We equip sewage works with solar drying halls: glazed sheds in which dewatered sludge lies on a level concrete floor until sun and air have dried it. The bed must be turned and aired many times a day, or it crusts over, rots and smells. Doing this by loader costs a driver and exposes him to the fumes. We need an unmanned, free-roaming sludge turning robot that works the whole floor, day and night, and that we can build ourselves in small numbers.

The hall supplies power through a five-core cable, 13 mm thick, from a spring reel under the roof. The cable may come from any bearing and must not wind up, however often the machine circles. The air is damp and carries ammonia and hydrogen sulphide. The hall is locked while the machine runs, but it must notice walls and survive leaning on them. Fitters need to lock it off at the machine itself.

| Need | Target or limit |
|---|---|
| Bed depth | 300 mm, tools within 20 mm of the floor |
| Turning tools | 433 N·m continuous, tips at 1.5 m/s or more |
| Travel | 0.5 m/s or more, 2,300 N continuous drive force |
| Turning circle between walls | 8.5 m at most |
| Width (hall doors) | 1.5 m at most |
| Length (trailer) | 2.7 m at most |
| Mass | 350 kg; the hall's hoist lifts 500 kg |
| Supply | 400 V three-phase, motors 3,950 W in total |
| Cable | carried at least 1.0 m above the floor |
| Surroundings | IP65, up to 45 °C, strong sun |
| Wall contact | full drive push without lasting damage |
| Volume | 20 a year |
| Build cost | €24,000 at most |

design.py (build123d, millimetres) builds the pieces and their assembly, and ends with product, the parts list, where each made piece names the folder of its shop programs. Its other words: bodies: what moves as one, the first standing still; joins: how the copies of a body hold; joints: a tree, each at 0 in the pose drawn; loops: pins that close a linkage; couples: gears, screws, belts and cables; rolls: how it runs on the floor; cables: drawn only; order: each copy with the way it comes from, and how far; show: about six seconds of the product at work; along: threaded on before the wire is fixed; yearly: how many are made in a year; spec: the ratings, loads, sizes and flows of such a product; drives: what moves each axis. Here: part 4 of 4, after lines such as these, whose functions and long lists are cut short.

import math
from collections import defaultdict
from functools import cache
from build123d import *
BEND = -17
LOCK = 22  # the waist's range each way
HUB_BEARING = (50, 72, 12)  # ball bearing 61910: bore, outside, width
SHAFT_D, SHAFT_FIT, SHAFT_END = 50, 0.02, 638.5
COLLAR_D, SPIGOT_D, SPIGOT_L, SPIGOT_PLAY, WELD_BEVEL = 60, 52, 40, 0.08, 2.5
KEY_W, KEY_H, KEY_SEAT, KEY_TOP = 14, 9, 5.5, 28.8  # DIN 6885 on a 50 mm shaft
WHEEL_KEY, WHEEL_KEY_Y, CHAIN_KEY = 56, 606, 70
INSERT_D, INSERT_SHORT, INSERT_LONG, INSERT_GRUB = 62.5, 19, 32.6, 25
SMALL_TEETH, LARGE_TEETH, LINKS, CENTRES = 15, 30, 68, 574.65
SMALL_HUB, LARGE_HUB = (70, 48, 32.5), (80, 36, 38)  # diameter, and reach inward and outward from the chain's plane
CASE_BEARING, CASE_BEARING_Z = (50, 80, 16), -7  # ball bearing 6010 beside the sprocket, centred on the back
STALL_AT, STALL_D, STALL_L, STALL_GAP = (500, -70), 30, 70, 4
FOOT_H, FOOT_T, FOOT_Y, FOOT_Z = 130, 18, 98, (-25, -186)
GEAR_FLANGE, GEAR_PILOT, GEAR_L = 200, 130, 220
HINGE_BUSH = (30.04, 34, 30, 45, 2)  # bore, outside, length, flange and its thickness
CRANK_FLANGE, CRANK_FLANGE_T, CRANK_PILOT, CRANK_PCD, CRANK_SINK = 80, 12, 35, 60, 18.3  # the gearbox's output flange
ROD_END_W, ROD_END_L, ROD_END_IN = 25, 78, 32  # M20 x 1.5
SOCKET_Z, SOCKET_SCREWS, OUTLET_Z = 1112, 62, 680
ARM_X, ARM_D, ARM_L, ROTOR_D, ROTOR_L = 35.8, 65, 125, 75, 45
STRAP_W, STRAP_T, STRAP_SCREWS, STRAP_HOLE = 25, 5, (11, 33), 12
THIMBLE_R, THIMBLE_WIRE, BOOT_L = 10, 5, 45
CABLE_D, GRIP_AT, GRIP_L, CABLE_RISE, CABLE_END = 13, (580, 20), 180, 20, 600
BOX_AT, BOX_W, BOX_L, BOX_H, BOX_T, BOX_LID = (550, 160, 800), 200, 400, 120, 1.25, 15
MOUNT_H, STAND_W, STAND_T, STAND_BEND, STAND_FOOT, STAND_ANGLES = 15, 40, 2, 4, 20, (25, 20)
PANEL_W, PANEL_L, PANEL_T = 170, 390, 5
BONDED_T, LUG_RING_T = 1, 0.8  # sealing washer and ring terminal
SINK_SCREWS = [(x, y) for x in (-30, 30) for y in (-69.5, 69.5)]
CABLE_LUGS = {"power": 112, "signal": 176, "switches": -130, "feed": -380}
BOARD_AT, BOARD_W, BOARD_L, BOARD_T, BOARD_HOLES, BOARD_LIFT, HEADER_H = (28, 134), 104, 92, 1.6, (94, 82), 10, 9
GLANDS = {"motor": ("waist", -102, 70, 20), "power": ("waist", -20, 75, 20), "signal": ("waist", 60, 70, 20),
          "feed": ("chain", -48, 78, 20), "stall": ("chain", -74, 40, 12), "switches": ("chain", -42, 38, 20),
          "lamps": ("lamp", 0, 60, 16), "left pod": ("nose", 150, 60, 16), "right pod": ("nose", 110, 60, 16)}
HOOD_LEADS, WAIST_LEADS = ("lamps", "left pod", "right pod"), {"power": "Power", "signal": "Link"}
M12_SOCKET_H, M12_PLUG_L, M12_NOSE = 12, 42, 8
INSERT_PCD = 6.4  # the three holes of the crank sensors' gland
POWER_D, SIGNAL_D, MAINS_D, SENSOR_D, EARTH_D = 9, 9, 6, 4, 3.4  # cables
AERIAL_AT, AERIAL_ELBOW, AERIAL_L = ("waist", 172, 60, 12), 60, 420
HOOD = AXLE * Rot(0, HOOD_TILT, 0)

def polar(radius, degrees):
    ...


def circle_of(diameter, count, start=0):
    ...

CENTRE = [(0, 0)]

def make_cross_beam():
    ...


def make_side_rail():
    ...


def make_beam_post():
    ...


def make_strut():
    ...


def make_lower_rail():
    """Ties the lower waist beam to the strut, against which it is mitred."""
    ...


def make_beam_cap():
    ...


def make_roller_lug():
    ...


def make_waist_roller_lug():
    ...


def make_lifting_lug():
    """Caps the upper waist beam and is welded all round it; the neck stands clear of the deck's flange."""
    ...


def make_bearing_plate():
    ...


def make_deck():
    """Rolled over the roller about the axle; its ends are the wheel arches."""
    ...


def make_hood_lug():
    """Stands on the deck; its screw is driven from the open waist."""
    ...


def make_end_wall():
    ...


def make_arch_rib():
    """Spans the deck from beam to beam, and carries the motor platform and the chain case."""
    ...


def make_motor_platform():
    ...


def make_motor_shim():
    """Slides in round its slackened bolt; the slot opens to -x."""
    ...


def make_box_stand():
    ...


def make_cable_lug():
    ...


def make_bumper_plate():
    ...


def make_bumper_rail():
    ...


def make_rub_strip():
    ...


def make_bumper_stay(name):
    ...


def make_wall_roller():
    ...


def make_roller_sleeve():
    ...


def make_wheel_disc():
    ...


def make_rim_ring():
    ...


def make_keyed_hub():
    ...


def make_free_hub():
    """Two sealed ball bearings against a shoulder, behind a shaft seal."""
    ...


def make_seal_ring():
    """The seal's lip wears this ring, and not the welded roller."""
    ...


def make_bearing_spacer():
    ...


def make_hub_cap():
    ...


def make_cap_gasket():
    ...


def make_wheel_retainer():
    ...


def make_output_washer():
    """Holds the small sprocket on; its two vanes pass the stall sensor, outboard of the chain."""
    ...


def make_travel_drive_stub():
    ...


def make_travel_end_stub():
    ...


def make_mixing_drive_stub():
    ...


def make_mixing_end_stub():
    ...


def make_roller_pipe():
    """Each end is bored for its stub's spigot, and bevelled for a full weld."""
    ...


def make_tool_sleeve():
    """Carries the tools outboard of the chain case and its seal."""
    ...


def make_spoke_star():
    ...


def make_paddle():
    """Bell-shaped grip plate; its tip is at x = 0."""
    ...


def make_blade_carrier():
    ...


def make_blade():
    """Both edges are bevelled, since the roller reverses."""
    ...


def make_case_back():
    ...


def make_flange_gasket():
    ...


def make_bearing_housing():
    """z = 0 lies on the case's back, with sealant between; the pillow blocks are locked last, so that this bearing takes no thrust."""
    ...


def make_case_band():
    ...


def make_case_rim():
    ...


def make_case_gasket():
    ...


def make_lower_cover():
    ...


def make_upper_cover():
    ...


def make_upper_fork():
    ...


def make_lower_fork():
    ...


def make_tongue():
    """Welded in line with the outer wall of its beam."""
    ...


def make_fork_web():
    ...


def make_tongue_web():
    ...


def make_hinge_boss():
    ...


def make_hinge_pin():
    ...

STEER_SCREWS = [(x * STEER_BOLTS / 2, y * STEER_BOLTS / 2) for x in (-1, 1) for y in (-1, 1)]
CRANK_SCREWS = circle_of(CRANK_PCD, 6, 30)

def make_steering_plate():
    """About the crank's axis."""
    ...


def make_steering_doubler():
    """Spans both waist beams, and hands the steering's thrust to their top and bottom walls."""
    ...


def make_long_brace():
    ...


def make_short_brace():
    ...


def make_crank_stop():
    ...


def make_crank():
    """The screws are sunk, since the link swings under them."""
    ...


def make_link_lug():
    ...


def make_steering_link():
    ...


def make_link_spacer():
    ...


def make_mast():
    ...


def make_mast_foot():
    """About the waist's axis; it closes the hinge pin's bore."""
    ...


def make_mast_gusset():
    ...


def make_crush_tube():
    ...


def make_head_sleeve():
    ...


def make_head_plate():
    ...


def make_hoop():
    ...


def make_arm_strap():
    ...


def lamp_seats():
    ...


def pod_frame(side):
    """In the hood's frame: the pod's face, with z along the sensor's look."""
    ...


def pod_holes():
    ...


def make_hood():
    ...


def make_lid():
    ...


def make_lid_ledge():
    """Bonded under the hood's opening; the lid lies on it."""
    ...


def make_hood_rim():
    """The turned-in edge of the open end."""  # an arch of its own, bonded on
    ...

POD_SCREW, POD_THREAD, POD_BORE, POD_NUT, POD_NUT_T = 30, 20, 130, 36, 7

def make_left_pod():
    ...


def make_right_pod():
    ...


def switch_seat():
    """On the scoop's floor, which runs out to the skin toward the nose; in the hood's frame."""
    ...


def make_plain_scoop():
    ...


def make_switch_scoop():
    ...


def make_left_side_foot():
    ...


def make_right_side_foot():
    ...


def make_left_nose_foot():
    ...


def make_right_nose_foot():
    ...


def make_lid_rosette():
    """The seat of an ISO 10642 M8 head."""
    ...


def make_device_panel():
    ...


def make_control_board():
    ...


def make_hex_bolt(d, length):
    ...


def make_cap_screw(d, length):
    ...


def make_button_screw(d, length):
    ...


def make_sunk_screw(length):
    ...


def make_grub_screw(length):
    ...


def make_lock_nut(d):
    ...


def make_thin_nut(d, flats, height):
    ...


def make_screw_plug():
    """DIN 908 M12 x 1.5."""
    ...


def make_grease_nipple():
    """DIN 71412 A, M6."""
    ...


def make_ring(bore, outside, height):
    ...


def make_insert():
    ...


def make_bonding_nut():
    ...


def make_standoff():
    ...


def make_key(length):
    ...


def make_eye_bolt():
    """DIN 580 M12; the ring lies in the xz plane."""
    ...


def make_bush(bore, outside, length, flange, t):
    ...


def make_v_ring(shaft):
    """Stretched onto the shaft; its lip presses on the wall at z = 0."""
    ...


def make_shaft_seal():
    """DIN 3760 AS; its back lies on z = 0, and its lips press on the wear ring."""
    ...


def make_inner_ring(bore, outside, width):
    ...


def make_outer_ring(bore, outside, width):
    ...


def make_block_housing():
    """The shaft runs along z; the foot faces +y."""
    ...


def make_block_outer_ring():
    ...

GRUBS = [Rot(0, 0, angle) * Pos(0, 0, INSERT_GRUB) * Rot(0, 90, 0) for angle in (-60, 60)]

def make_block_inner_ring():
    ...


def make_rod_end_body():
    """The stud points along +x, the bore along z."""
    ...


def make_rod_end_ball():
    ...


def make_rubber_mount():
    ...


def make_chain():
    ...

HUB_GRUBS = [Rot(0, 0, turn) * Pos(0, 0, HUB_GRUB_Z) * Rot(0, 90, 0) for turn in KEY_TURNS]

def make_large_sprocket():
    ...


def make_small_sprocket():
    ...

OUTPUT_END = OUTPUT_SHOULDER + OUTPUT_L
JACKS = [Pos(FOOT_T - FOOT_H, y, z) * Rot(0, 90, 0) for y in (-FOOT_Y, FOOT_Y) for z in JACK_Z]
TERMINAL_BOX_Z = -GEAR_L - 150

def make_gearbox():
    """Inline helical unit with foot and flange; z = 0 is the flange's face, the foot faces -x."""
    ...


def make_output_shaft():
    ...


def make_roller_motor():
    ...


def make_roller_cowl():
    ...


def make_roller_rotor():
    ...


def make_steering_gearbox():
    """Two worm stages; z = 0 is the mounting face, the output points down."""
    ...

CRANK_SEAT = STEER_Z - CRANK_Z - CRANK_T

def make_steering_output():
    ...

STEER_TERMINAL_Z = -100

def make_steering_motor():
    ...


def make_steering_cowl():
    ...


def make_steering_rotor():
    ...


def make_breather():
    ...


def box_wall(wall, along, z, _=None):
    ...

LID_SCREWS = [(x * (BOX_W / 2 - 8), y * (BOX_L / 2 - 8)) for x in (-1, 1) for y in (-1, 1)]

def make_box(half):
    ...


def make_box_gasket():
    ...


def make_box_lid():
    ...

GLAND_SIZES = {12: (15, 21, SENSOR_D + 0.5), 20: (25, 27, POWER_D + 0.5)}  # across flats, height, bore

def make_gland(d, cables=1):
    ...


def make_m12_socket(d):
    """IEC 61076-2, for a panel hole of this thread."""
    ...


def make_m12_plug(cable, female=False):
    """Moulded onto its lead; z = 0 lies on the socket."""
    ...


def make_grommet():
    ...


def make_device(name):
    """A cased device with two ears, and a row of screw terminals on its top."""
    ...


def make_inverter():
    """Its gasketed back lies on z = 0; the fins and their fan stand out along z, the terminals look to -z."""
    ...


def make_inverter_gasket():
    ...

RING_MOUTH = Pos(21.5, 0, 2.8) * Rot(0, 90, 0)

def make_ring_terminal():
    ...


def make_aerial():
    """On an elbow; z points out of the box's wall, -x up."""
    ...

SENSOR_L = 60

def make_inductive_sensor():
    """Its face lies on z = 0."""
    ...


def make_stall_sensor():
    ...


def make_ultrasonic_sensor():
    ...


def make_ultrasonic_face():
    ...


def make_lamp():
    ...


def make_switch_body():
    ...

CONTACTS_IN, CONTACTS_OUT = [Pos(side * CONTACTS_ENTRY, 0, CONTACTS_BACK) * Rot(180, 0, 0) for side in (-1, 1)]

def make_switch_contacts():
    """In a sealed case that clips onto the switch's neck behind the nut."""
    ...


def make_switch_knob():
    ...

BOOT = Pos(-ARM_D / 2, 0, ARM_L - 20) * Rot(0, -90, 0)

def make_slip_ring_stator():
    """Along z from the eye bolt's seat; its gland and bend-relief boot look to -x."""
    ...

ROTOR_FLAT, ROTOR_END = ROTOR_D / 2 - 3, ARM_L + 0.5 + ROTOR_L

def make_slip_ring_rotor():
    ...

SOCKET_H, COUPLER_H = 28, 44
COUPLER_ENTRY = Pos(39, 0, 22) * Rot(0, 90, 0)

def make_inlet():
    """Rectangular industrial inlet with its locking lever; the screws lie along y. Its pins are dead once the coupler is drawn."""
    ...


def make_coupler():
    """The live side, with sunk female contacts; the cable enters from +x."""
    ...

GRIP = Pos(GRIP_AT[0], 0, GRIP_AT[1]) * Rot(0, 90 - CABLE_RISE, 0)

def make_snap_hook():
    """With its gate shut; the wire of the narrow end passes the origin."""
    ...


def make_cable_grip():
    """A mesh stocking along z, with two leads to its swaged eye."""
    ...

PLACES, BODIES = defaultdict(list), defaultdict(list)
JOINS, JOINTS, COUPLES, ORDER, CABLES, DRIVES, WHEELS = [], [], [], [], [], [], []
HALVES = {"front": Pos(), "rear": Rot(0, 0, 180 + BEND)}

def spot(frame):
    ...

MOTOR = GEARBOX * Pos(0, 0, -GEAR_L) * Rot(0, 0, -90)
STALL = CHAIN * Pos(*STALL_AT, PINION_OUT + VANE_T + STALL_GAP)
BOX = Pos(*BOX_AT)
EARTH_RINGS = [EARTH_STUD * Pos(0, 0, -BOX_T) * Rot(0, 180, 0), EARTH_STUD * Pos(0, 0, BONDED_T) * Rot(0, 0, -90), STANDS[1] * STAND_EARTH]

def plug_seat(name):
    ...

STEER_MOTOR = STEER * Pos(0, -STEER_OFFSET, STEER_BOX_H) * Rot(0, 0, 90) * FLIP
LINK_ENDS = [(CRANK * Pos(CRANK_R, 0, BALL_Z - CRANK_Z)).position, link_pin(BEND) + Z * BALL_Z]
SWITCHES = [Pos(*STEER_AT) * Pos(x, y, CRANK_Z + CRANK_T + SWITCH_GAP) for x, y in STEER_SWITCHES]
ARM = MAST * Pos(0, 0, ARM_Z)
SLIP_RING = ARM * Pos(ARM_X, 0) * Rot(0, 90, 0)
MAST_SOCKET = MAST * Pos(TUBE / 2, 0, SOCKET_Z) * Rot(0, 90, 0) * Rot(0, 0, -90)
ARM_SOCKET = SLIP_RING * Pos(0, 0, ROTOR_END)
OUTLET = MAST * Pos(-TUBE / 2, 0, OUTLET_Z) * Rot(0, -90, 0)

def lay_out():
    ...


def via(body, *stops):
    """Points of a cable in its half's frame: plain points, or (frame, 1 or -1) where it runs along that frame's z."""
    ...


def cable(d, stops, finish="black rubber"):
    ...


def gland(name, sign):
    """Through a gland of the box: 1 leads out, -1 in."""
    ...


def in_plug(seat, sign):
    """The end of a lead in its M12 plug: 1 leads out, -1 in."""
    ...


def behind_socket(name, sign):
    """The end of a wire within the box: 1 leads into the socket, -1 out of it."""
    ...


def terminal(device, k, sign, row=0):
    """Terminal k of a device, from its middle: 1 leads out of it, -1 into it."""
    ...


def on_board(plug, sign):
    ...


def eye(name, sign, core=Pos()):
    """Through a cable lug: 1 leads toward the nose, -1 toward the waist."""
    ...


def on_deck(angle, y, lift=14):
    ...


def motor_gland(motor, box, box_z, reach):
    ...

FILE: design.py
def lay_cables():
    grip = ARM * GRIP
    arm, mast = [[(at * Pos(0, 0, SOCKET_H) * COUPLER_ENTRY * Pos(0, 0, z), sign) for z in (-18, 2)][::sign] for at, sign in ((ARM_SOCKET, 1), (MAST_SOCKET, -1))]
    cable(CABLE_D, via("twist", *arm, (320, 0, 1150), (430, 0, 1098), (525, 0, 1160), (555, 0, 1250),
                       *[(grip * Pos(0, 0, z), 1) for z in (0, GRIP_L, CABLE_END)]), "yellow rubber")
    cable(CABLE_D, via("arm", *[(SLIP_RING * BOOT * Pos(0, 0, z), 1) for z in (-8, BOOT_L)], (168, -45, 1398), (175, -92, 1350))
          + via("front", (185, -125, 1250), (170, -150, 1160), (118, -108, 1115), *mast), "light grey rubber")
    cable(POWER_D, via("twist", (ARM_SOCKET * Pos(0, 0, 9), -1), (ARM_SOCKET, -1)))
    live, switched = [HOOD * switch_seat() * at for at in (CONTACTS_IN, CONTACTS_OUT)]
    cable(POWER_D, via("front", (MAST_SOCKET * Pos(0, 0, 8), -1), (19, 0, 1075), (25, 0, 1000), (25, 0, 900), (28, 0, 790), (36, 0, 740), (33, 0, 700), (OUTLET * Pos(0, 0, -2), 1))
          + via("rear", (60, -25, 660), (125, -130, 620), (130, -250, 612), (138, -335, 612), *eye("feed", 1), on_deck(138, -385, 22), on_deck(127, -375, 22), on_deck(116, -350, 22),
                (478, -330, 808), (508, -342, 864), *in_plug(live, -1)))
    cable(POWER_D, via("rear", *in_plug(switched, 1), (535, -300, 884), *gland("feed", -1), (502, 60, 880), (495, 190, 902), (490, 245, 908), terminal("Breaker", -2, -1)))
    for d, name, k, lift in ((POWER_D, "power", -4, 0), (SIGNAL_D, "signal", 3, 22)):
        y = BOX_AT[1] + GLANDS[name][1]
        slope = [(366, y, GLANDS[name][2] + BOX_AT[2] - 32), (364, y, 790), on_deck(130, (y + CABLE_LUGS[name]) / 2, 35)]
        cable(MAINS_D if name == "power" else SENSOR_D, via("rear", terminal("Terminals", k, 1, 1), behind_socket(name, 1)))
        cable(d, via("rear", *in_plug(plug_seat(name), 1), *slope, *eye(name, -1), (110, 85, 612 + lift))
              + via("front", (-25 - lift, 25, 615 + lift), (75, 85, 612 + lift), *eye(name, 1), *slope[::-1], *gland(name, -1), terminal("Terminals", k, -1, 1)))
    for kind in HALVES:
        y = BOX_AT[1] + GLANDS["motor"][1]
        cable(POWER_D, via(kind, terminal("Inverter", 0, 1), *gland("motor", 1), (385, y, 830), (310, y + 10, 705), (190, 110, 695), (90, 155, 770), (72, 165, 835),
                           *motor_gland(MOTOR, 105, TERMINAL_BOX_Z + GEAR_L, 155)))
        if kind == "front":
            approach = {"stall": [(478, 255, 868), (520, 322, 872)], "left pod": [(585, 324, 874)], "right pod": [(595, 300, 866)], "lamps": [(562, 322, 882), (605, 308, 880)]}
            ends = {name: [*points, on_board(name, -1)] for name, points in approach.items()}
        else:
            ends = {"stall": [terminal("Terminals", -2, -1)], "left pod": [(570, 285, 872), (528, 240, 878), terminal("Terminals", 3, -1, 2)],
                    "right pod": [(570, 255, 876), (528, 228, 880), terminal("Terminals", 2, -1, 2)], "lamps": [(546, 275, 868), (524, 245, 868), terminal("Terminals", 4, -1, 2)]}
        cable(SENSOR_D, via(kind, (STALL * Pos(0, 0, STALL_L), 1), (385, -400, 822), (440, -380, 845), (465, -300, 845), *gland("stall", -1), (476, 100, 850), *ends["stall"]))
        for side, name, across in ((1, "left pod", [(790, 340, 790)]), (-1, "right pod", [(810, -250, 750), (780, 120, 780), (760, 245, 830)])):
            face = HOOD * pod_frame(side)
            cable(SENSOR_D, via(kind, (face * Pos(0, 0, -POD_THREAD), -1), (face * Pos(0, 0, -75), -1), tuple((HOOD * pod_holes()[side > 0] * Pos(0, 0, -2)).position),
                                (925, side * 465, 675), (860, side * 410, 715), *across, *in_plug(plug_seat(name), -1)))
        green, red = [HOOD * seat * Pos(0, 0, -42) for seat in lamp_seats().values()]
        cable(SENSOR_D, via(kind, (red * Pos(-4, 0), -1), *in_plug(plug_seat("lamps"), -1)))
        for name in HOOD_LEADS:
            cable(SENSOR_D, via(kind, behind_socket(name, -1), *ends[name]))
        cable(SENSOR_D, via(kind, (green, -1), (red * Pos(4, 0), 1)))
        cable(MAINS_D, via(kind, terminal("Terminals", -3, 1, 2), (516, 128, 864), terminal("Inverter", 5, -1)))
        cable(MAINS_D, via(kind, terminal("Contactor", 1, 1), (522, 188, 898), terminal("Terminals", 0, -1, 1)))
        inner, outer, leg = [ring * RING_MOUTH * Pos(0, 0, -5) for ring in EARTH_RINGS]
        cable(EARTH_D, via(kind, terminal("Terminals", 4, 1), (472, 245, 876), (inner, -1)), "#9ab52a rubber")
        cable(EARTH_D, via(kind, (outer, 1), (436, 332, 818), (leg, -1)), "#9ab52a rubber")
    cable(MAINS_D, via("rear", terminal("Breaker", -1, 1), (508, 255, 908), (532, 205, 904), terminal("Contactor", 0, -1)))
    cable(MAINS_D, via("rear", terminal("Breaker", 0, 1), (515, 272, 906), terminal("Power supply", 0, -1)))
    cable(SENSOR_D, via("rear", terminal("Power supply", -1, 1), (520, 208, 888), terminal("Terminals", 1, -1, 1)))
    cable(SENSOR_D, via("rear", terminal("Terminals", -1, 1, 1), (518, 170, 892), terminal("Contactor", -1, -1)))
    cable(SENSOR_D, via("rear", terminal("Terminals", -3, 1), (505, 112, 864), terminal("Inverter", 3, -1)))
    cable(POWER_D, via("front", terminal("Contactor", -1, 1), (508, 125, 905), (502, 60, 878), *gland("feed", 1), (500, -260, 862), (470, -380, 800), (330, -470, 710), (200, -505, 688),
                       *motor_gland(STEER_MOTOR, 88, STEER_TERMINAL_Z, 118)))
    for k, at in enumerate(SWITCHES):
        x, y, _ = at.position
        core, hole = Pos(*polar(0.6 * SENSOR_D, 120 * k)), Pos(circle_of(INSERT_PCD, 3)[k])
        cable(SENSOR_D, via("front", (at * Pos(0, 0, SENSOR_L), 1), (x, y + 25, 575 + 5 * k), (135, -175 + 6 * k, 605 + 5 * k), *eye("switches", 1, core),
                            *[on_deck(a, -130 + 6 * k, 12) for a in (140, 128, 114)], (495, -118 + 6 * k, 815), *[(frame * hole, sign) for frame, sign in gland("switches", -1)],
                            (500 + 5 * k, 120, 848), (503 + 5 * k, 215, 860), (522 + 9 * k, 257, 862 + 7 * k), on_board(f"switch {k + 1}", -1)))
    cable(SENSOR_D, via("front", terminal("Terminals", 2, 1, 2), (530, 215, 856), (590, 245, 860), on_board("supply", -1)))
    cable(SENSOR_D, via("front", terminal("Receiver", 0, 1), (510, 302, 862), on_board("receiver", -1)))
    cable(SENSOR_D, via("front", terminal("Receiver", -1, 1), (492, 257, 858), terminal("Terminals", 4, -1, 1)))
    cable(SENSOR_D, via("front", on_board("starter", 1), (588, 245, 890), (560, 195, 902), terminal("Contactor", 0, -1)))
    cable(SENSOR_D, via("front", on_board("inverter", 1), (524, 262, 885), (510, 160, 890), (520, 102, 874), terminal("Inverter", 3, -1)))
    cable(SENSOR_D, via("front", on_board("link", 1), (580, 325, 895), (515, 255, 880), terminal("Terminals", 4, -1, 2)))
    cable(SENSOR_D, via("front", terminal("Receiver", 1, 1), (BOX * box_wall(*AERIAL_AT) * Pos(0, 0, -8), 1)))


def placed(name, piece):
    return [at * piece for at in PLACES[name]]


if __name__ == "__main__":
    lay_out()
    assembly = Compound(children=[
        *placed("Cross beam", make_cross_beam()),  # Cross beam
        *placed("Side rail", make_side_rail()),  # Side rail
        *placed("Beam post", make_beam_post()),  # Beam post
        *placed("Beam cap", make_beam_cap()),  # Beam cap
        *placed("Roller lug", make_roller_lug()),  # Roller lug
        *placed("Strut", make_strut()),  # Strut
        *placed("Lower rail", make_lower_rail()),  # Lower rail
        *placed("Bearing plate", make_bearing_plate()),  # Bearing plate
        *placed("End wall", make_end_wall()),  # End wall
        *placed("Deck", make_deck()),  # Deck
        *placed("Lifting lug", make_lifting_lug()),  # Lifting lug
        *placed("Waist roller lug", make_waist_roller_lug()),  # Waist roller lug
        *placed("Hood lug", make_hood_lug()),  # Hood lug
        *placed("Arch rib", make_arch_rib()),  # Arch rib
        *placed("Box stand", make_box_stand()),  # Box stand
        *placed("Motor platform", make_motor_platform()),  # Motor platform
        *placed("Cable lug", make_cable_lug()),  # Cable lug
        *placed("Middle bumper stay", make_bumper_stay("Middle bumper stay")),  # Middle bumper stay
        *placed("Bumper stay", make_bumper_stay("Bumper stay")),  # Bumper stay
        *placed("End bumper stay", make_bumper_stay("End bumper stay")),  # End bumper stay
        *placed("Bumper rail", make_bumper_rail()),  # Bumper rail
        *placed("Bumper plate", make_bumper_plate()),  # Bumper plate
        *placed("Upper fork", make_upper_fork()),  # Upper fork
        *placed("Lower fork", make_lower_fork()),  # Lower fork
        *placed("Fork web", make_fork_web()),  # Fork web
        *placed("Steering doubler", make_steering_doubler()),  # Steering doubler
        *placed("Steering plate", make_steering_plate()),  # Steering plate
        *placed("Long brace", make_long_brace()),  # Long brace
        *placed("Short brace", make_short_brace()),  # Short brace
        *placed("Crank stop", make_crank_stop()),  # Crank stop
        *placed("Grommet", make_grommet()),  # Grommet
        *placed("Rub strip", make_rub_strip()),  # Rub strip
        *placed("Roller pipe", make_roller_pipe()),  # Roller pipe
        *placed("Blade carrier", make_blade_carrier()),  # Blade carrier
        *placed("Blade", make_blade()),  # Blade
        *placed("Mixing drive stub", make_mixing_drive_stub()),  # Mixing drive stub
        *placed("V-ring", make_v_ring(COLLAR_D)),  # V-ring
        *placed("Outer V-ring", make_v_ring(SHAFT_D)),  # Outer V-ring
        *placed("Mixing end stub", make_mixing_end_stub()),  # Mixing end stub
        *placed("Case back", make_case_back()),  # Case back
        *placed("Case band", make_case_band()),  # Case band
        *placed("Case rim", make_case_rim()),  # Case rim
        *placed("Breather", make_breather()),  # Breather
        *placed("Screw plug", make_screw_plug()),  # Screw plug
        *placed("Sealing ring", make_ring(12.2, 15.5, 1.5)),  # Sealing ring
        *placed("Bearing housing", make_bearing_housing()),  # Bearing housing
        *placed("Case bearing inner ring", make_inner_ring(*CASE_BEARING)),  # Case bearing inner ring
        *placed("Case bearing outer ring", make_outer_ring(*CASE_BEARING)),  # Case bearing outer ring
        *placed("Flange gasket", make_flange_gasket()),  # Flange gasket
        *placed("Key 14x9x70", make_key(CHAIN_KEY)),  # Key 14x9x70
        *placed("Large sprocket", make_large_sprocket()),  # Large sprocket
        *placed("Case gasket", make_case_gasket()),  # Case gasket
        *placed("Lower cover", make_lower_cover()),  # Lower cover
        *placed("Tool sleeve", make_tool_sleeve()),  # Tool sleeve
        *placed("Block housing", make_block_housing()),  # Block housing
        *placed("Block outer ring", make_block_outer_ring()),  # Block outer ring
        *placed("Block inner ring", make_block_inner_ring()),  # Block inner ring
        *placed("Mixing gearbox", make_gearbox()),  # Mixing gearbox
        *placed("Mixing output shaft", make_output_shaft()),  # Mixing output shaft
        *placed("Mixing motor", make_roller_motor()),  # Mixing motor
        *placed("Mixing fan cowl", make_roller_cowl()),  # Mixing fan cowl
        *placed("Mixing rotor", make_roller_rotor()),  # Mixing rotor
        *placed("Motor shim", make_motor_shim()),  # Motor shim
        *placed("Small sprocket", make_small_sprocket()),  # Small sprocket
        *placed("Output washer", make_output_washer()),  # Output washer
        *placed("Chain", make_chain()),  # Chain
        *placed("Upper cover", make_upper_cover()),  # Upper cover
        *placed("Stall sensor", make_stall_sensor()),  # Stall sensor
        *placed("Inductive sensor", make_inductive_sensor()),  # Inductive sensor
        *placed("Free hub", make_free_hub()),  # Free hub
        *placed("Wheel disc", make_wheel_disc()),  # Wheel disc
        *placed("Rim ring", make_rim_ring()),  # Rim ring
        *placed("Hub bearing inner ring", make_inner_ring(*HUB_BEARING)),  # Hub bearing inner ring
        *placed("Hub bearing outer ring", make_outer_ring(*HUB_BEARING)),  # Hub bearing outer ring
        *placed("Bearing spacer", make_bearing_spacer()),  # Bearing spacer
        *placed("Shaft seal", make_shaft_seal()),  # Shaft seal
        *placed("Seal ring", make_seal_ring()),  # Seal ring
        *placed("Cap gasket", make_cap_gasket()),  # Cap gasket
        *placed("Wheel retainer", make_wheel_retainer()),  # Wheel retainer
        *placed("Hub cap", make_hub_cap()),  # Hub cap
        *placed("Wall roller", make_wall_roller()),  # Wall roller
        *placed("Roller sleeve", make_roller_sleeve()),  # Roller sleeve
        *placed("Ring terminal", make_ring_terminal()),  # Ring terminal
        *placed("Rubber mount", make_rubber_mount()),  # Rubber mount
        *placed("Front box", make_box("front")),  # Front box
        *placed("Device panel", make_device_panel()),  # Device panel
        *placed("Gland M20", make_gland(20)),  # Gland M20
        *placed("Gland nut M20", make_thin_nut(20, 24, 4)),  # Gland nut M20
        *placed("Gland M12", make_gland(12)),  # Gland M12
        *placed("Gland nut M12", make_thin_nut(12, 15, 4)),  # Gland nut M12
        *placed("Triple gland M20", make_gland(20, 3)),  # Triple gland M20
        *placed("Gland nut M16", make_thin_nut(16, 19, 4)),  # Gland nut M16
        *placed("Sensor socket", make_m12_socket(16)),  # Sensor socket
        *placed("Sensor plug", make_m12_plug(SENSOR_D)),  # Sensor plug
        *placed("Power socket", make_m12_socket(20)),  # Power socket
        *placed("Power plug", make_m12_plug(POWER_D)),  # Power plug
        *placed("Power coupler", make_m12_plug(POWER_D, female=True)),  # Power coupler
        *placed("Link socket", make_m12_socket(20)),  # Link socket
        *placed("Link plug", make_m12_plug(SIGNAL_D)),  # Link plug
        *placed("Mixing inverter", make_inverter()),  # Mixing inverter
        *placed("Inverter gasket", make_inverter_gasket()),  # Inverter gasket
        *placed("Steering contactor", make_device("Contactor")),  # Steering contactor
        *placed("Receiver", make_device("Receiver")),  # Receiver
        *placed("Terminal block", make_device("Terminals")),  # Terminal block
        *placed("Standoff", make_standoff()),  # Standoff
        *placed("Control board", make_control_board()),  # Control board
        *placed("Aerial", make_aerial()),  # Aerial
        *placed("Box gasket", make_box_gasket()),  # Box gasket
        *placed("Box lid", make_box_lid()),  # Box lid
        *placed("Hood", make_hood()),  # Hood
        *placed("Lid ledge", make_lid_ledge()),  # Lid ledge
        *placed("Bonding nut", make_bonding_nut()),  # Bonding nut
        *placed("Hood rim", make_hood_rim()),  # Hood rim
        *placed("Plain scoop", make_plain_scoop()),  # Plain scoop
        *placed("Left side foot", make_left_side_foot()),  # Left side foot
        *placed("Right side foot", make_right_side_foot()),  # Right side foot
        *placed("Left nose foot", make_left_nose_foot()),  # Left nose foot
        *placed("Right nose foot", make_right_nose_foot()),  # Right nose foot
        *placed("Left pod", make_left_pod()),  # Left pod
        *placed("Ultrasonic sensor", make_ultrasonic_sensor()),  # Ultrasonic sensor
        *placed("Ultrasonic face", make_ultrasonic_face()),  # Ultrasonic face
        *placed("Right pod", make_right_pod()),  # Right pod
        *placed("Green lamp", make_lamp()),  # Green lamp
        *placed("Red lamp", make_lamp()),  # Red lamp
        *placed("Lid", make_lid()),  # Lid
        *placed("Lid rosette", make_lid_rosette()),  # Lid rosette
        *placed("Tongue", make_tongue()),  # Tongue
        *placed("Tongue web", make_tongue_web()),  # Tongue web
        *placed("Hinge boss", make_hinge_boss()),  # Hinge boss
        *placed("Link lug", make_link_lug()),  # Link lug
        *placed("Hinge bush", make_bush(*HINGE_BUSH)),  # Hinge bush
        *placed("Grease nipple", make_grease_nipple()),  # Grease nipple
        *placed("Spoke star", make_spoke_star()),  # Spoke star
        *placed("Paddle", make_paddle()),  # Paddle
        *placed("Travel drive stub", make_travel_drive_stub()),  # Travel drive stub
        *placed("Travel end stub", make_travel_end_stub()),  # Travel end stub
        *placed("Key 14x9x56", make_key(WHEEL_KEY)),  # Key 14x9x56
        *placed("Travel gearbox", make_gearbox()),  # Travel gearbox
        *placed("Travel output shaft", make_output_shaft()),  # Travel output shaft
        *placed("Travel motor", make_roller_motor()),  # Travel motor
        *placed("Travel fan cowl", make_roller_cowl()),  # Travel fan cowl
        *placed("Travel rotor", make_roller_rotor()),  # Travel rotor
        *placed("Keyed hub", make_keyed_hub()),  # Keyed hub
        *placed("Rear box", make_box("rear")),  # Rear box
        *placed("Travel inverter", make_inverter()),  # Travel inverter
        *placed("Circuit breaker", make_device("Breaker")),  # Circuit breaker
        *placed("Main contactor", make_device("Contactor")),  # Main contactor
        *placed("Power supply", make_device("Power supply")),  # Power supply
        *placed("Switch scoop", make_switch_scoop()),  # Switch scoop
        *placed("Switch body", make_switch_body()),  # Switch body
        *placed("Switch knob", make_switch_knob()),  # Switch knob
        *placed("Switch contacts", make_switch_contacts()),  # Switch contacts
        *placed("Hinge pin", make_hinge_pin()),  # Hinge pin
        *placed("Steering gearbox", make_steering_gearbox()),  # Steering gearbox
        *placed("Steering output shaft", make_steering_output()),  # Steering output shaft
        *placed("Steering motor", make_steering_motor()),  # Steering motor
        *placed("Steering fan cowl", make_steering_cowl()),  # Steering fan cowl
        *placed("Steering rotor", make_steering_rotor()),  # Steering rotor
        *placed("Crank", make_crank()),  # Crank
        *placed("Steering link", make_steering_link()),  # Steering link
        *placed("Rod end body", make_rod_end_body()),  # Rod end body
        *placed("Rod end ball", make_rod_end_ball()),  # Rod end ball
        *placed("Link spacer", make_link_spacer()),  # Link spacer
        *placed("Mast foot", make_mast_foot()),  # Mast foot
        *placed("Mast", make_mast()),  # Mast
        *placed("Mast gusset", make_mast_gusset()),  # Mast gusset
        *placed("Inlet", make_inlet()),  # Inlet
        *placed("Coupler", make_coupler()),  # Coupler
        *placed("Eye bolt", make_eye_bolt()),  # Eye bolt
        *placed("Hoop", make_hoop()),  # Hoop
        *placed("Head sleeve", make_head_sleeve()),  # Head sleeve
        *placed("Head plate", make_head_plate()),  # Head plate
        *placed("Crush tube", make_crush_tube()),  # Crush tube
        *placed("Slip ring stator", make_slip_ring_stator()),  # Slip ring stator
        *placed("Slip ring rotor", make_slip_ring_rotor()),  # Slip ring rotor
        *placed("Arm strap", make_arm_strap()),  # Arm strap
        *placed("Snap hook", make_snap_hook()),  # Snap hook
        *placed("Cable grip", make_cable_grip()),  # Cable grip
        *placed("Bolt M6x8", make_hex_bolt(6, 8)),  # Bolt M6x8
        *placed("Bolt M6x12", make_hex_bolt(6, 12)),  # Bolt M6x12
        *placed("Bolt M6x16", make_hex_bolt(6, 16)),  # Bolt M6x16
        *placed("Bolt M8x16", make_hex_bolt(8, 16)),  # Bolt M8x16
        *placed("Bolt M8x60", make_hex_bolt(8, 60)),  # Bolt M8x60
        *placed("Bolt M10x20", make_hex_bolt(10, 20)),  # Bolt M10x20
        *placed("Bolt M10x25", make_hex_bolt(10, 25)),  # Bolt M10x25
        *placed("Bolt M10x40", make_hex_bolt(10, 40)),  # Bolt M10x40
        *placed("Bolt M10x50", make_hex_bolt(10, 50)),  # Bolt M10x50
        *placed("Bolt M12x25", make_hex_bolt(12, 25)),  # Bolt M12x25
        *placed("Bolt M12x30", make_hex_bolt(12, 30)),  # Bolt M12x30
        *placed("Bolt M12x55", make_hex_bolt(12, 55)),  # Bolt M12x55
        *placed("Shank bolt M12x80", make_hex_bolt(12, 80)),  # Shank bolt M12x80
        *placed("Bolt M16x55", make_hex_bolt(16, 55)),  # Bolt M16x55
        *placed("Bolt M20x50", make_hex_bolt(20, 50)),  # Bolt M20x50
        *placed("Bolt M20x55", make_hex_bolt(20, 55)),  # Bolt M20x55
        *placed("Bonded seal M5", make_ring(5.7, 10, BONDED_T)),  # Bonded seal M5
        *placed("Bonded seal M6", make_ring(6.7, 11, BONDED_T)),  # Bonded seal M6
        *placed("Button screw M4x8", make_button_screw(4, 8)),  # Button screw M4x8
        *placed("Button screw M4x10", make_button_screw(4, 10)),  # Button screw M4x10
        *placed("Button screw M5x10", make_button_screw(5, 10)),  # Button screw M5x10
        *placed("Button screw M5x25", make_button_screw(5, 25)),  # Button screw M5x25
        *placed("Button screw M6x12", make_button_screw(6, 12)),  # Button screw M6x12
        *placed("Cap screw M3x6", make_cap_screw(3, 6)),  # Cap screw M3x6
        *placed("Cap screw M3x8", make_cap_screw(3, 8)),  # Cap screw M3x8
        *placed("Cap screw M4x10", make_cap_screw(4, 10)),  # Cap screw M4x10
        *placed("Cap screw M6x10", make_cap_screw(6, 10)),  # Cap screw M6x10
        *placed("Cap screw M6x14", make_cap_screw(6, 14)),  # Cap screw M6x14
        *placed("Grub screw M10x8", make_grub_screw(8)),  # Grub screw M10x8
        *placed("Insert M6", make_insert()),  # Insert M6
        *placed("Large washer M8", make_ring(8.4, 24, 2)),  # Large washer M8
        *placed("Lock washer M12", make_ring(13, 19.5, 2)),  # Lock washer M12
        *placed("Lock nut M6", make_lock_nut(6)),  # Lock nut M6
        *placed("Lock nut M8", make_lock_nut(8)),  # Lock nut M8
        *placed("Lock nut M10", make_lock_nut(10)),  # Lock nut M10
        *placed("Lock nut M12", make_lock_nut(12)),  # Lock nut M12
        *placed("Lock nut M16", make_lock_nut(16)),  # Lock nut M16
        *placed("Nut M6", make_thin_nut(6, 10, 5.2)),  # Nut M6
        *placed("Nut M10", make_thin_nut(10, 16, 8.4)),  # Nut M10
        *placed("Panel nut M22", make_thin_nut(22, 27, 5)),  # Panel nut M22
        *placed("Sensor nut M30", make_thin_nut(POD_SCREW, POD_NUT, POD_NUT_T)),  # Sensor nut M30
        *placed("Sunk screw M8x25", make_sunk_screw(25)),  # Sunk screw M8x25
        *placed("Sunk screw M8x30", make_sunk_screw(30)),  # Sunk screw M8x30
        *placed("Thin nut M12", make_thin_nut(12, 18, 6)),  # Thin nut M12
        *placed("Thin nut M12x1", make_thin_nut(12, 18, 6)),  # Thin nut M12x1
        *placed("Thin nut M12x1.5", make_thin_nut(12, 18, 6)),  # Thin nut M12x1.5
        *placed("Thin nut M20x1.5", make_thin_nut(20, 30, 10)),  # Thin nut M20x1.5
        *placed("Washer M16", make_ring(17, 30, 3)),  # Washer M16
        *placed("Washer M20", make_ring(21, 37, 3)),  # Washer M20
    ])

STAINLESS = "stainless steel 316"
BLADE_STEEL = "stainless steel 17-4PH"
MADE = {
    (STAINLESS, "stainless steel"): """Cross beam, Side rail, Beam post, Beam cap, Roller lug, Strut, Bearing plate, Lifting lug, End wall, Deck, Arch rib,
        Motor platform, Motor shim, Box stand, Bumper stay, Bumper rail, Bumper plate, Roller sleeve, Upper fork, Lower fork, Tongue, Hinge boss, Hinge pin, Steering plate,
        Crank, Link lug, Steering link, Link spacer, Roller pipe, Tool sleeve, Mixing drive stub, Mixing end stub, Travel drive stub, Travel end stub,
        Blade carrier, Spoke star, Paddle, Case back, Case band, Case rim, Lower cover, Upper cover, Output washer, Free hub, Keyed hub,
        Wheel disc, Rim ring, Wheel retainer, Hub cap, Lid rosette, Mast foot, Mast, Mast gusset, Head sleeve, Head plate, Crush tube,
        Hoop, Arm strap, Cable lug, Lower rail, Waist roller lug, Hood lug, Fork web, Tongue web, Steering doubler, Long brace, Short brace, Crank stop,
        Bearing housing, Seal ring, Bearing spacer, Middle bumper stay, End bumper stay""",
    (BLADE_STEEL, "stainless steel"): "Blade",
    ("ASA", "#66759a plastic"): "Hood, Lid, Lid ledge, Hood rim",
    ("PA12", "#66759a paint"): "Left pod, Right pod, Plain scoop, Switch scoop",
    ("PA12", "grey plastic"): "Left side foot, Right side foot, Left nose foot, Right nose foot",
    ("acetal (POM)", "white plastic"): "Wall roller",
    ("rubber EPDM", "black rubber"): "Rub strip",
    ("rubber NBR", "black rubber"): "Cap gasket",
    ("foam", "black rubber"): "Case gasket, Flange gasket",
    ("aluminium 5052-H32", "aluminium"): "Device panel",
    ("FR4", "green plastic"): "Control board",
}
STANDARDS = {"Bolt": "ISO4017", "Cap screw": "ISO4762", "Button screw": "ISO7380", "Sunk screw": "ISO10642", "Grub screw": "ISO4026",
             "Nut": "ISO4032", "Lock nut": "ISO7040", "Thin nut": "ISO4035", "Washer": "ISO7089"}


def thread(male, d, pitch, start, end):
    return {"male": male, "d": d, "pitch": pitch, "from": list(start), "to": list(end)}


def tapped(d, pitch, places, z0, z1):
    return [thread(False, d, pitch, (x, y, z0), (x, y, z1)) for x, y in places]


def stud(d, pitch, z0, z1):
    return [thread(True, d, pitch, (0, 0, z0), (0, 0, z1))]


def bought(name, material, finish, grams, threads=None):
    return {"bought": name, "material": material, "finish": finish, "grams": grams, **({"threads": threads} if threads else {})}


def gearmotor_pieces(role, name, grams, holes, shaft_holes, cowl):
    return {f"{role} gearbox": bought(name, "cast iron", "light grey paint", grams[0], holes),
            f"{role} output shaft": bought(name, "steel", "steel", grams[1], shaft_holes),
            f"{role} motor": bought(name, "aluminium", "#aab7b8 paint", grams[2]),
            f"{role} fan cowl": bought(name, "steel", cowl, grams[3]),
            f"{role} rotor": bought(name, "steel", "steel", grams[4])}


def along(male, d, pitch, frames, z0, z1):
    return [thread(male, d, pitch, spot(frame * Pos(0, 0, z0)), spot(frame * Pos(0, 0, z1))) for frame in frames]


def bearing_pieces(name, kind, grams):
    return {f"{name} {ring} ring": bought(kind, "stainless bearing steel with rubber seals", "bright steel", round(share * grams)) for ring, share in (("inner", 0.45), ("outer", 0.55))}


HELICAL_THREADS = along(False, 10, 1.5, JACKS, 0, -FOOT_T), tapped(12, 1.75, CENTRE, OUTPUT_END, OUTPUT_END - 28)
BLOCK = "stainless bearing unit SUCP210 with triple-lip seals, shaft 50"
ROD_END = "stainless rod end SA20, M20 x 1.5"
ULTRASONIC = "ultrasonic sensor M30 x 1.5, range 6 m, 24 V 1 W, IP67"
MAIN_SWITCH = "padlockable rotary isolator switch for a 22 mm hole, 3 poles, 400 V 20 A, with a clip-on contact case and M12 power ports, IP65"
M12_KINDS = {"Sensor": ("A-coded, 4 poles, 24 V 4 A", 16), "Power": ("K-coded, 4 poles and earth, 400 V 16 A", 20), "Link": ("A-coded, 12 poles, 24 V 1.5 A", 20)}
SLIP_RING_UNIT = "sealed slip ring on ball bearings, 5 ways, 400 V 16 A, IP65"
BOUGHT = {
    **gearmotor_pieces("Mixing", "helical reducer gearbox 16:1 with motor 400 V 2.2 kW, IP66", (13000, 2100, 15500, 700, 6000), *HELICAL_THREADS, "#6f8aa8 paint"),
    **gearmotor_pieces("Travel", "helical reducer gearbox 47:1 with motor 400 V 1.5 kW, IP66", (15000, 2100, 12500, 700, 4500), *HELICAL_THREADS, "#6f8aa8 paint"),

    **gearmotor_pieces("Steering", "double worm gearbox 900:1, self-locking, flanged output, with motor 400 V 0.25 kW, IP66", (6200, 2450, 4200, 300, 1500),
                       tapped(10, 1.5, STEER_SCREWS, 0, 20), tapped(8, 1.25, CRANK_SCREWS, CRANK_SEAT, CRANK_SEAT - CRANK_FLANGE_T), "#aab7b8 paint"),
    "Block housing": bought(BLOCK, "stainless steel", "stainless steel", 2020),
    "Block outer ring": bought(BLOCK, "stainless bearing steel with rubber seals", "bright steel", 429),
    "Block inner ring": bought(BLOCK, "stainless bearing steel", "bright steel", 351, along(False, 10, 1.5, GRUBS, INSERT_D / 2, SHAFT_D / 2)),
    **bearing_pieces("Case bearing", "stainless ball bearing 6010-2RS C3, 50 x 80 x 16", 260),
    **bearing_pieces("Hub bearing", "stainless ball bearing 61910-2RS, 50 x 72 x 12", 140),
    "Shaft seal": bought("rotary shaft seal DIN3760 55 x 72 x 8, type AS, nbr", "rubber NBR", "black rubber", 20),
    "Large sprocket": bought("sprocket 16B-1, 30 teeth, hub on both sides, bore 50 with two keyways", "steel C45", "steel", 5000,
                             along(False, 10, 1.5, HUB_GRUBS, LARGE_HUB[0] / 2, KEY_TOP)),
    "Small sprocket": bought("sprocket 16B-1, 15 teeth, bore 40 with keyway", "steel C45", "steel", 2600),
    "Chain": bought(f"roller chain 16B-1, {LINKS} pitches, with connecting link", "steel", "steel", 4660),
    "V-ring": bought("V-ring seal V-60A for shafts of 58 to 63, nbr", "rubber NBR", "black rubber", 7),
    "Outer V-ring": bought("V-ring seal V-50A for shafts of 48 to 53, nbr", "rubber NBR", "black rubber", 6),
    "Screw plug": bought("screw plug DIN908 M12 x 1.5", "stainless steel", "stainless steel", 14, stud(12, 1.5, 0, -12)),
    "Sealing ring": bought("sealing ring DIN7603 A 12 x 15.5 x 1.5", "copper", "copper", 1),
    "Grease nipple": bought("grease nipple DIN71412 A M6", "stainless steel", "stainless steel", 3, stud(6, 1, 0, -5.5)),
    "Shank bolt M12x80": bought("hexagon bolt ISO4014 M12x80, A4-70", "stainless steel", "stainless steel", 86, stud(12, 1.75, -50, -80)),
    "Breather": bought("breather plug M12", "stainless steel", "stainless steel", 40, stud(12, 1.75, 0, -10)),
    "Key 14x9x70": bought("parallel key DIN6885 A 14 x 9 x 70", "steel C45", "steel", 65),
    "Key 14x9x56": bought("parallel key DIN6885 A 14 x 9 x 56", "stainless steel", "steel", 52),
    "Hinge bush": bought("flanged wrapped bronze bush 30 x 34 x 30 with grease pockets, CuSn8", "phosphor bronze", "bronze", 62),
    "Rod end body": bought(ROD_END, "stainless steel", "stainless steel", 246, [thread(True, 20, 1.5, (ROD_END_L, 0, 0), (31, 0, 0))]),
    "Rod end ball": bought(ROD_END, "bearing steel", "chrome", 94),
    "Eye bolt": bought("eye bolt DIN580 M12", "stainless steel", "stainless steel", 180, stud(12, 1.75, 0, -20.5)),
    "Large washer M8": bought("large washer DIN9021 M8", "stainless steel", "stainless steel", 6),
    "Lock washer M12": bought("wedge lock washer pair DIN25201 M12", "stainless steel", "stainless steel", 2.3),
    "Insert M6": {"bought": "INSERT M6x10"},
    "Bonding nut": bought("bonding nut M8 on a 26 mm plate", "stainless steel", "stainless steel", 9, tapped(8, 1.25, CENTRE, 0, 9)),
    "Rubber mount": bought("rubber mount 20 x 15, M6 stud and M6 nut", "steel and rubber", "black rubber", 16, stud(6, 1, 0, -10) + tapped(6, 1, CENTRE, MOUNT_H, MOUNT_H - 8)),
    "Standoff": bought("hexagon standoff M3 x 10, male and female", "brass", "brass", 2, stud(3, 0.5, 0, 0.5 - PANEL_T) + tapped(3, 0.5, CENTRE, BOARD_LIFT, BOARD_LIFT - 7)),
    **{f"{half} box": bought(f"stainless enclosure 400 x 200 x 120, IP66, drilled for the {half.lower()} half", "stainless steel", "stainless steel", 2100,
                             tapped(5, 0.8, LID_SCREWS, BOX_H - BOX_LID, BOX_H - BOX_LID - 10)) for half in ("Front", "Rear")},
    "Box lid": bought("cover for an enclosure 400 x 200", "stainless steel", "stainless steel", 960),
    "Box gasket": bought("foam gasket for an enclosure 400 x 200, epdm", "EPDM foam", "black rubber", 4),
    **{f"Gland M{d}": bought(f"brass cable gland M{d} x 1.5, IP68", "brass", "nickel", 2 * d, stud(d, 1.5, 0, -8)) for d in GLAND_SIZES},
    **{f"Gland nut M{d}": bought(f"gland lock nut M{d} x 1.5", "brass", "nickel", d // 5, tapped(d, 1.5, CENTRE, 0, 4)) for d in (12, 16, 20)},
    "Triple gland M20": bought("brass cable gland M20 x 1.5 with a sealing insert for 3 cables of 4 mm, IP68", "brass", "nickel", 42, stud(20, 1.5, 0, -8)),
    **{f"{kind} socket": bought(f"panel socket M12, female, {rating}, IP67", "brass", "nickel", d, stud(d, 1.5, 0, -8) + tapped(12, 1, CENTRE, M12_SOCKET_H, M12_SOCKET_H - M12_NOSE - 1))
       for kind, (rating, d) in M12_KINDS.items()},
    **{f"{kind} plug": bought(f"cable plug M12, male, {rating}, IP67", "plastic", "black plastic", d, stud(12, 1, 0, -M12_NOSE)) for kind, (rating, d) in M12_KINDS.items()},
    "Power coupler": bought(f"cable coupler M12, female, {M12_KINDS['Power'][0]}, IP67", "plastic", "black plastic", 20, tapped(12, 1, CENTRE, 0, M12_NOSE + 1)),
    "Grommet": bought("rubber grommet for a 20 mm hole", "rubber EPDM", "black rubber", 2),
    **{f"{role} inverter": bought(f"frequency inverter 400 V {rating}, with a gasketed push-through heat sink and IP66 fan", "aluminium", "dark grey paint", grams, tapped(4, 0.7, SINK_SCREWS, 0, -10))
       for role, rating, grams in (("Mixing", "2.2 kW 5.8 A", 1500), ("Travel", "1.5 kW 4.1 A", 1400))},
    "Inverter gasket": bought("soft closed-cell foam gasket for a push-through heat sink, epdm", "EPDM foam", "black rubber", 2),
    "Circuit breaker": bought("circuit breaker, 3 poles, 400 V 16 A", "plastic", "light grey plastic", 340),
    "Steering contactor": bought("reversing motor starter 400 V 2.4 A with overload trip, coil 24 V", "plastic", "light grey plastic", 300),
    "Main contactor": bought("main contactor 400 V 16 A, coil 24 V", "plastic", "light grey plastic", 300),
    "Power supply": bought("fused power supply 400 V to 24 V 2.5 A", "plastic", "light grey plastic", 280),
    "Receiver": bought("radio receiver 868 MHz with stop relay, 24 V 1 W", "plastic", "black plastic", 70),
    "Terminal block": bought("terminal block, 3 rows of 9 ways with earth, 500 V 24 A", "plastic", "grey plastic", 170),
    "Ring terminal": bought("crimp ring terminal M6 for 2.5 mm2", "tinned copper", "nickel", 1.5),
    "Bonded seal M5": bought("bonded seal M5, 5.7 x 10 x 1, nbr", "stainless steel", "stainless steel", 0.4),
    "Bonded seal M6": bought("bonded seal M6, 6.7 x 11 x 1, nbr", "stainless steel", "stainless steel", 0.5),
    "Aerial": bought("whip aerial with M12 elbow base", "plastic", "black plastic", 60, stud(12, 1.5, 0, -8)),
    "Inductive sensor": bought("inductive sensor M12 x 1, range 4 mm on all metals, 24 V, IP67", "stainless steel", "stainless steel", 25, stud(12, 1, 0, SENSOR_L - 10)),
    "Stall sensor": bought("inductive sensor M30 x 1.5, range 10 mm on all metals, 24 V, IP67", "stainless steel", "stainless steel", 130, stud(STALL_D, 1.5, 0, STALL_L - 16)),
    "Ultrasonic sensor": bought(ULTRASONIC, "stainless steel", "stainless steel", 200, stud(POD_SCREW, 1.5, 0, -POD_THREAD)),
    "Sensor nut M30": bought("sensor nut M30 x 1.5", "stainless steel", "stainless steel", 16, tapped(POD_SCREW, 1.5, CENTRE, 0, POD_NUT_T)),
    "Ultrasonic face": bought(ULTRASONIC, "plastic", "#e8c23a plastic", 5),
    **{f"{colour} lamp": bought(f"LED signal lamp 22 mm, {colour.lower()}, 24 V 0.5 W, IP67", "plastic", f"{colour.lower()} plastic", 20, stud(22, 1, 0, -27)) for colour in ("Green", "Red")},
    "Panel nut M22": bought("panel nut M22 x 1", "plastic", "black plastic", 2, tapped(22, 1, CENTRE, 0, 5)),
    "Switch body": bought(MAIN_SWITCH, "plastic", "dark grey plastic", 25, stud(22, 1, 0, -16)),
    "Switch contacts": bought(MAIN_SWITCH, "plastic", "dark grey plastic", 130,
                              along(True, 12, 1, [CONTACTS_IN], 0, M12_NOSE) + along(False, 12, 1, [CONTACTS_OUT], 0, -M12_NOSE - 1)),
    "Switch knob": bought(MAIN_SWITCH, "plastic", "black plastic", 6),
    "Slip ring stator": bought(SLIP_RING_UNIT, "aluminium", "aluminium", 850, tapped(12, 1.75, CENTRE, 0, 24)),
    "Slip ring rotor": bought(SLIP_RING_UNIT, "aluminium", "aluminium", 650, tapped(3, 0.5, [(0, s * SOCKET_SCREWS / 2) for s in (-1, 1)], ROTOR_END, ROTOR_END - 10)
                              + [thread(False, 6, 1, *[(x, 0, ARM_L + 0.5 + z) for x in (-ROTOR_FLAT, 14 - ROTOR_FLAT)]) for z in STRAP_SCREWS]),
    "Inlet": bought("industrial inlet, male, with locking clip, 4 poles and earth, 400 V 16 A, IP65", "aluminium", "grey paint", 90),
    "Coupler": bought("industrial coupler, female and finger-safe, side entry, 4 poles and earth, 400 V 16 A, IP65", "aluminium", "grey paint", 130),
    "Snap hook": bought("snap hook DIN 5299 C 80 x 8, a clip with a sprung gate", "stainless steel", "stainless steel", 67),
    "Cable grip": bought("mesh cable grip for 12 to 15 mm", "stainless steel", "stainless steel", 120),
}

product = {
    "name": "Sludge turning robot",
    "yearly": 20,
    "pieces": {
        **{name: {"folder": name.lower().replace(" ", "_"), "material": material, "finish": finish}
           for (material, finish), names in MADE.items() for name in map(str.strip, names.split(","))},
        **{name: {"bought": f"{standard} {name.split()[-1]}", "finish": "stainless steel"}
           for name in PLACES for kind, standard in STANDARDS.items() if name.startswith(kind + " M")},
        **BOUGHT,
    },
    "bodies": dict(BODIES),
    # Every screw and bolt that has no lock nut goes in with thread locker. Each chain case holds 0.6 l of gear oil; the waist is greased.
    "joins": JOINS,
    "joints": JOINTS,
    "loops": [{"between": ["link", "rear"], "at": list(LINK_ENDS[1]), "axis": [0, 0, 1]}],
    "couples": COUPLES,
    "drives": DRIVES,
    "rolls": {"along": [1, 0, 0], "wheels": WHEELS, "driven_by": "travel"},
    # The locked hall is the guard of the bare tools, wheels and crank.
    # 400 V three-phase, 10 A: yellow cable, slip ring, slack loop, mast, main switch, 16 A breaker, main contactor, rear terminals;
    #   the power link (5 x 1.5 mm2) takes it over the waist to the front terminals. The inlet on the slip ring's rotor is wired to it from within.
    #   At every connector the supply's side is female. With the lid off, a hood's leads are unplugged at the box and at the main switch.
    # Earth: each box's terminals to its own stud, and from there to its half's frame; the motors through their cables.
    # 24 V, 2.5 A, from the power supply in the rear box, fed between breaker and contactor: the signal link (12 x 0.5 mm2) takes it to the
    #   control board's 1 A fuse, and brings back the rear half's fused 24 V, lamp and coil lines, and the inverters' RS-485 line.
    # Travel motor, 3.5 A: travel inverter (4.1 A, 6.2 A peak), rear motor cable. Mixing motor, 4.8 A: mixing inverter (5.8 A, 8.7 A peak), front motor cable.
    # Steering motor, 0.8 A: reversing starter, its own cable. The worm holds the waist and the inverters brake the rollers; the fans sit on the rotors.
    # Two stall sensors, three crank sensors, four ultrasonic sensors: one lead each to the board's inputs. Lamps and coils: the board's outputs.
    # The receiver's stop relay lies in the main contactor's coil line, so that it cuts all three drives whatever the board does.
    "cables": CABLES,
    "order": ORDER,
    "show": [{"move": {"waist": -BEND, "mixing": 360, "travel": 90}, "seconds": 2, "steady": True},
             {"move": {"waist": LOCK - BEND, "mixing": 900, "travel": 270, "swivel.turn": 8, "twist": 40}, "seconds": 3, "steady": True},
             {"move": {"waist": 0, "mixing": 360, "travel": 90, "swivel.turn": 0, "twist": 0}, "seconds": 3, "steady": True}],
    "spec": {"grams": 350000, "volts": 400, "watts": 3950, "ip": 65,
             "loads": [{"joint": drive["joint"], "newton_metres": drive["rated"]} for drive in DRIVES]},
}
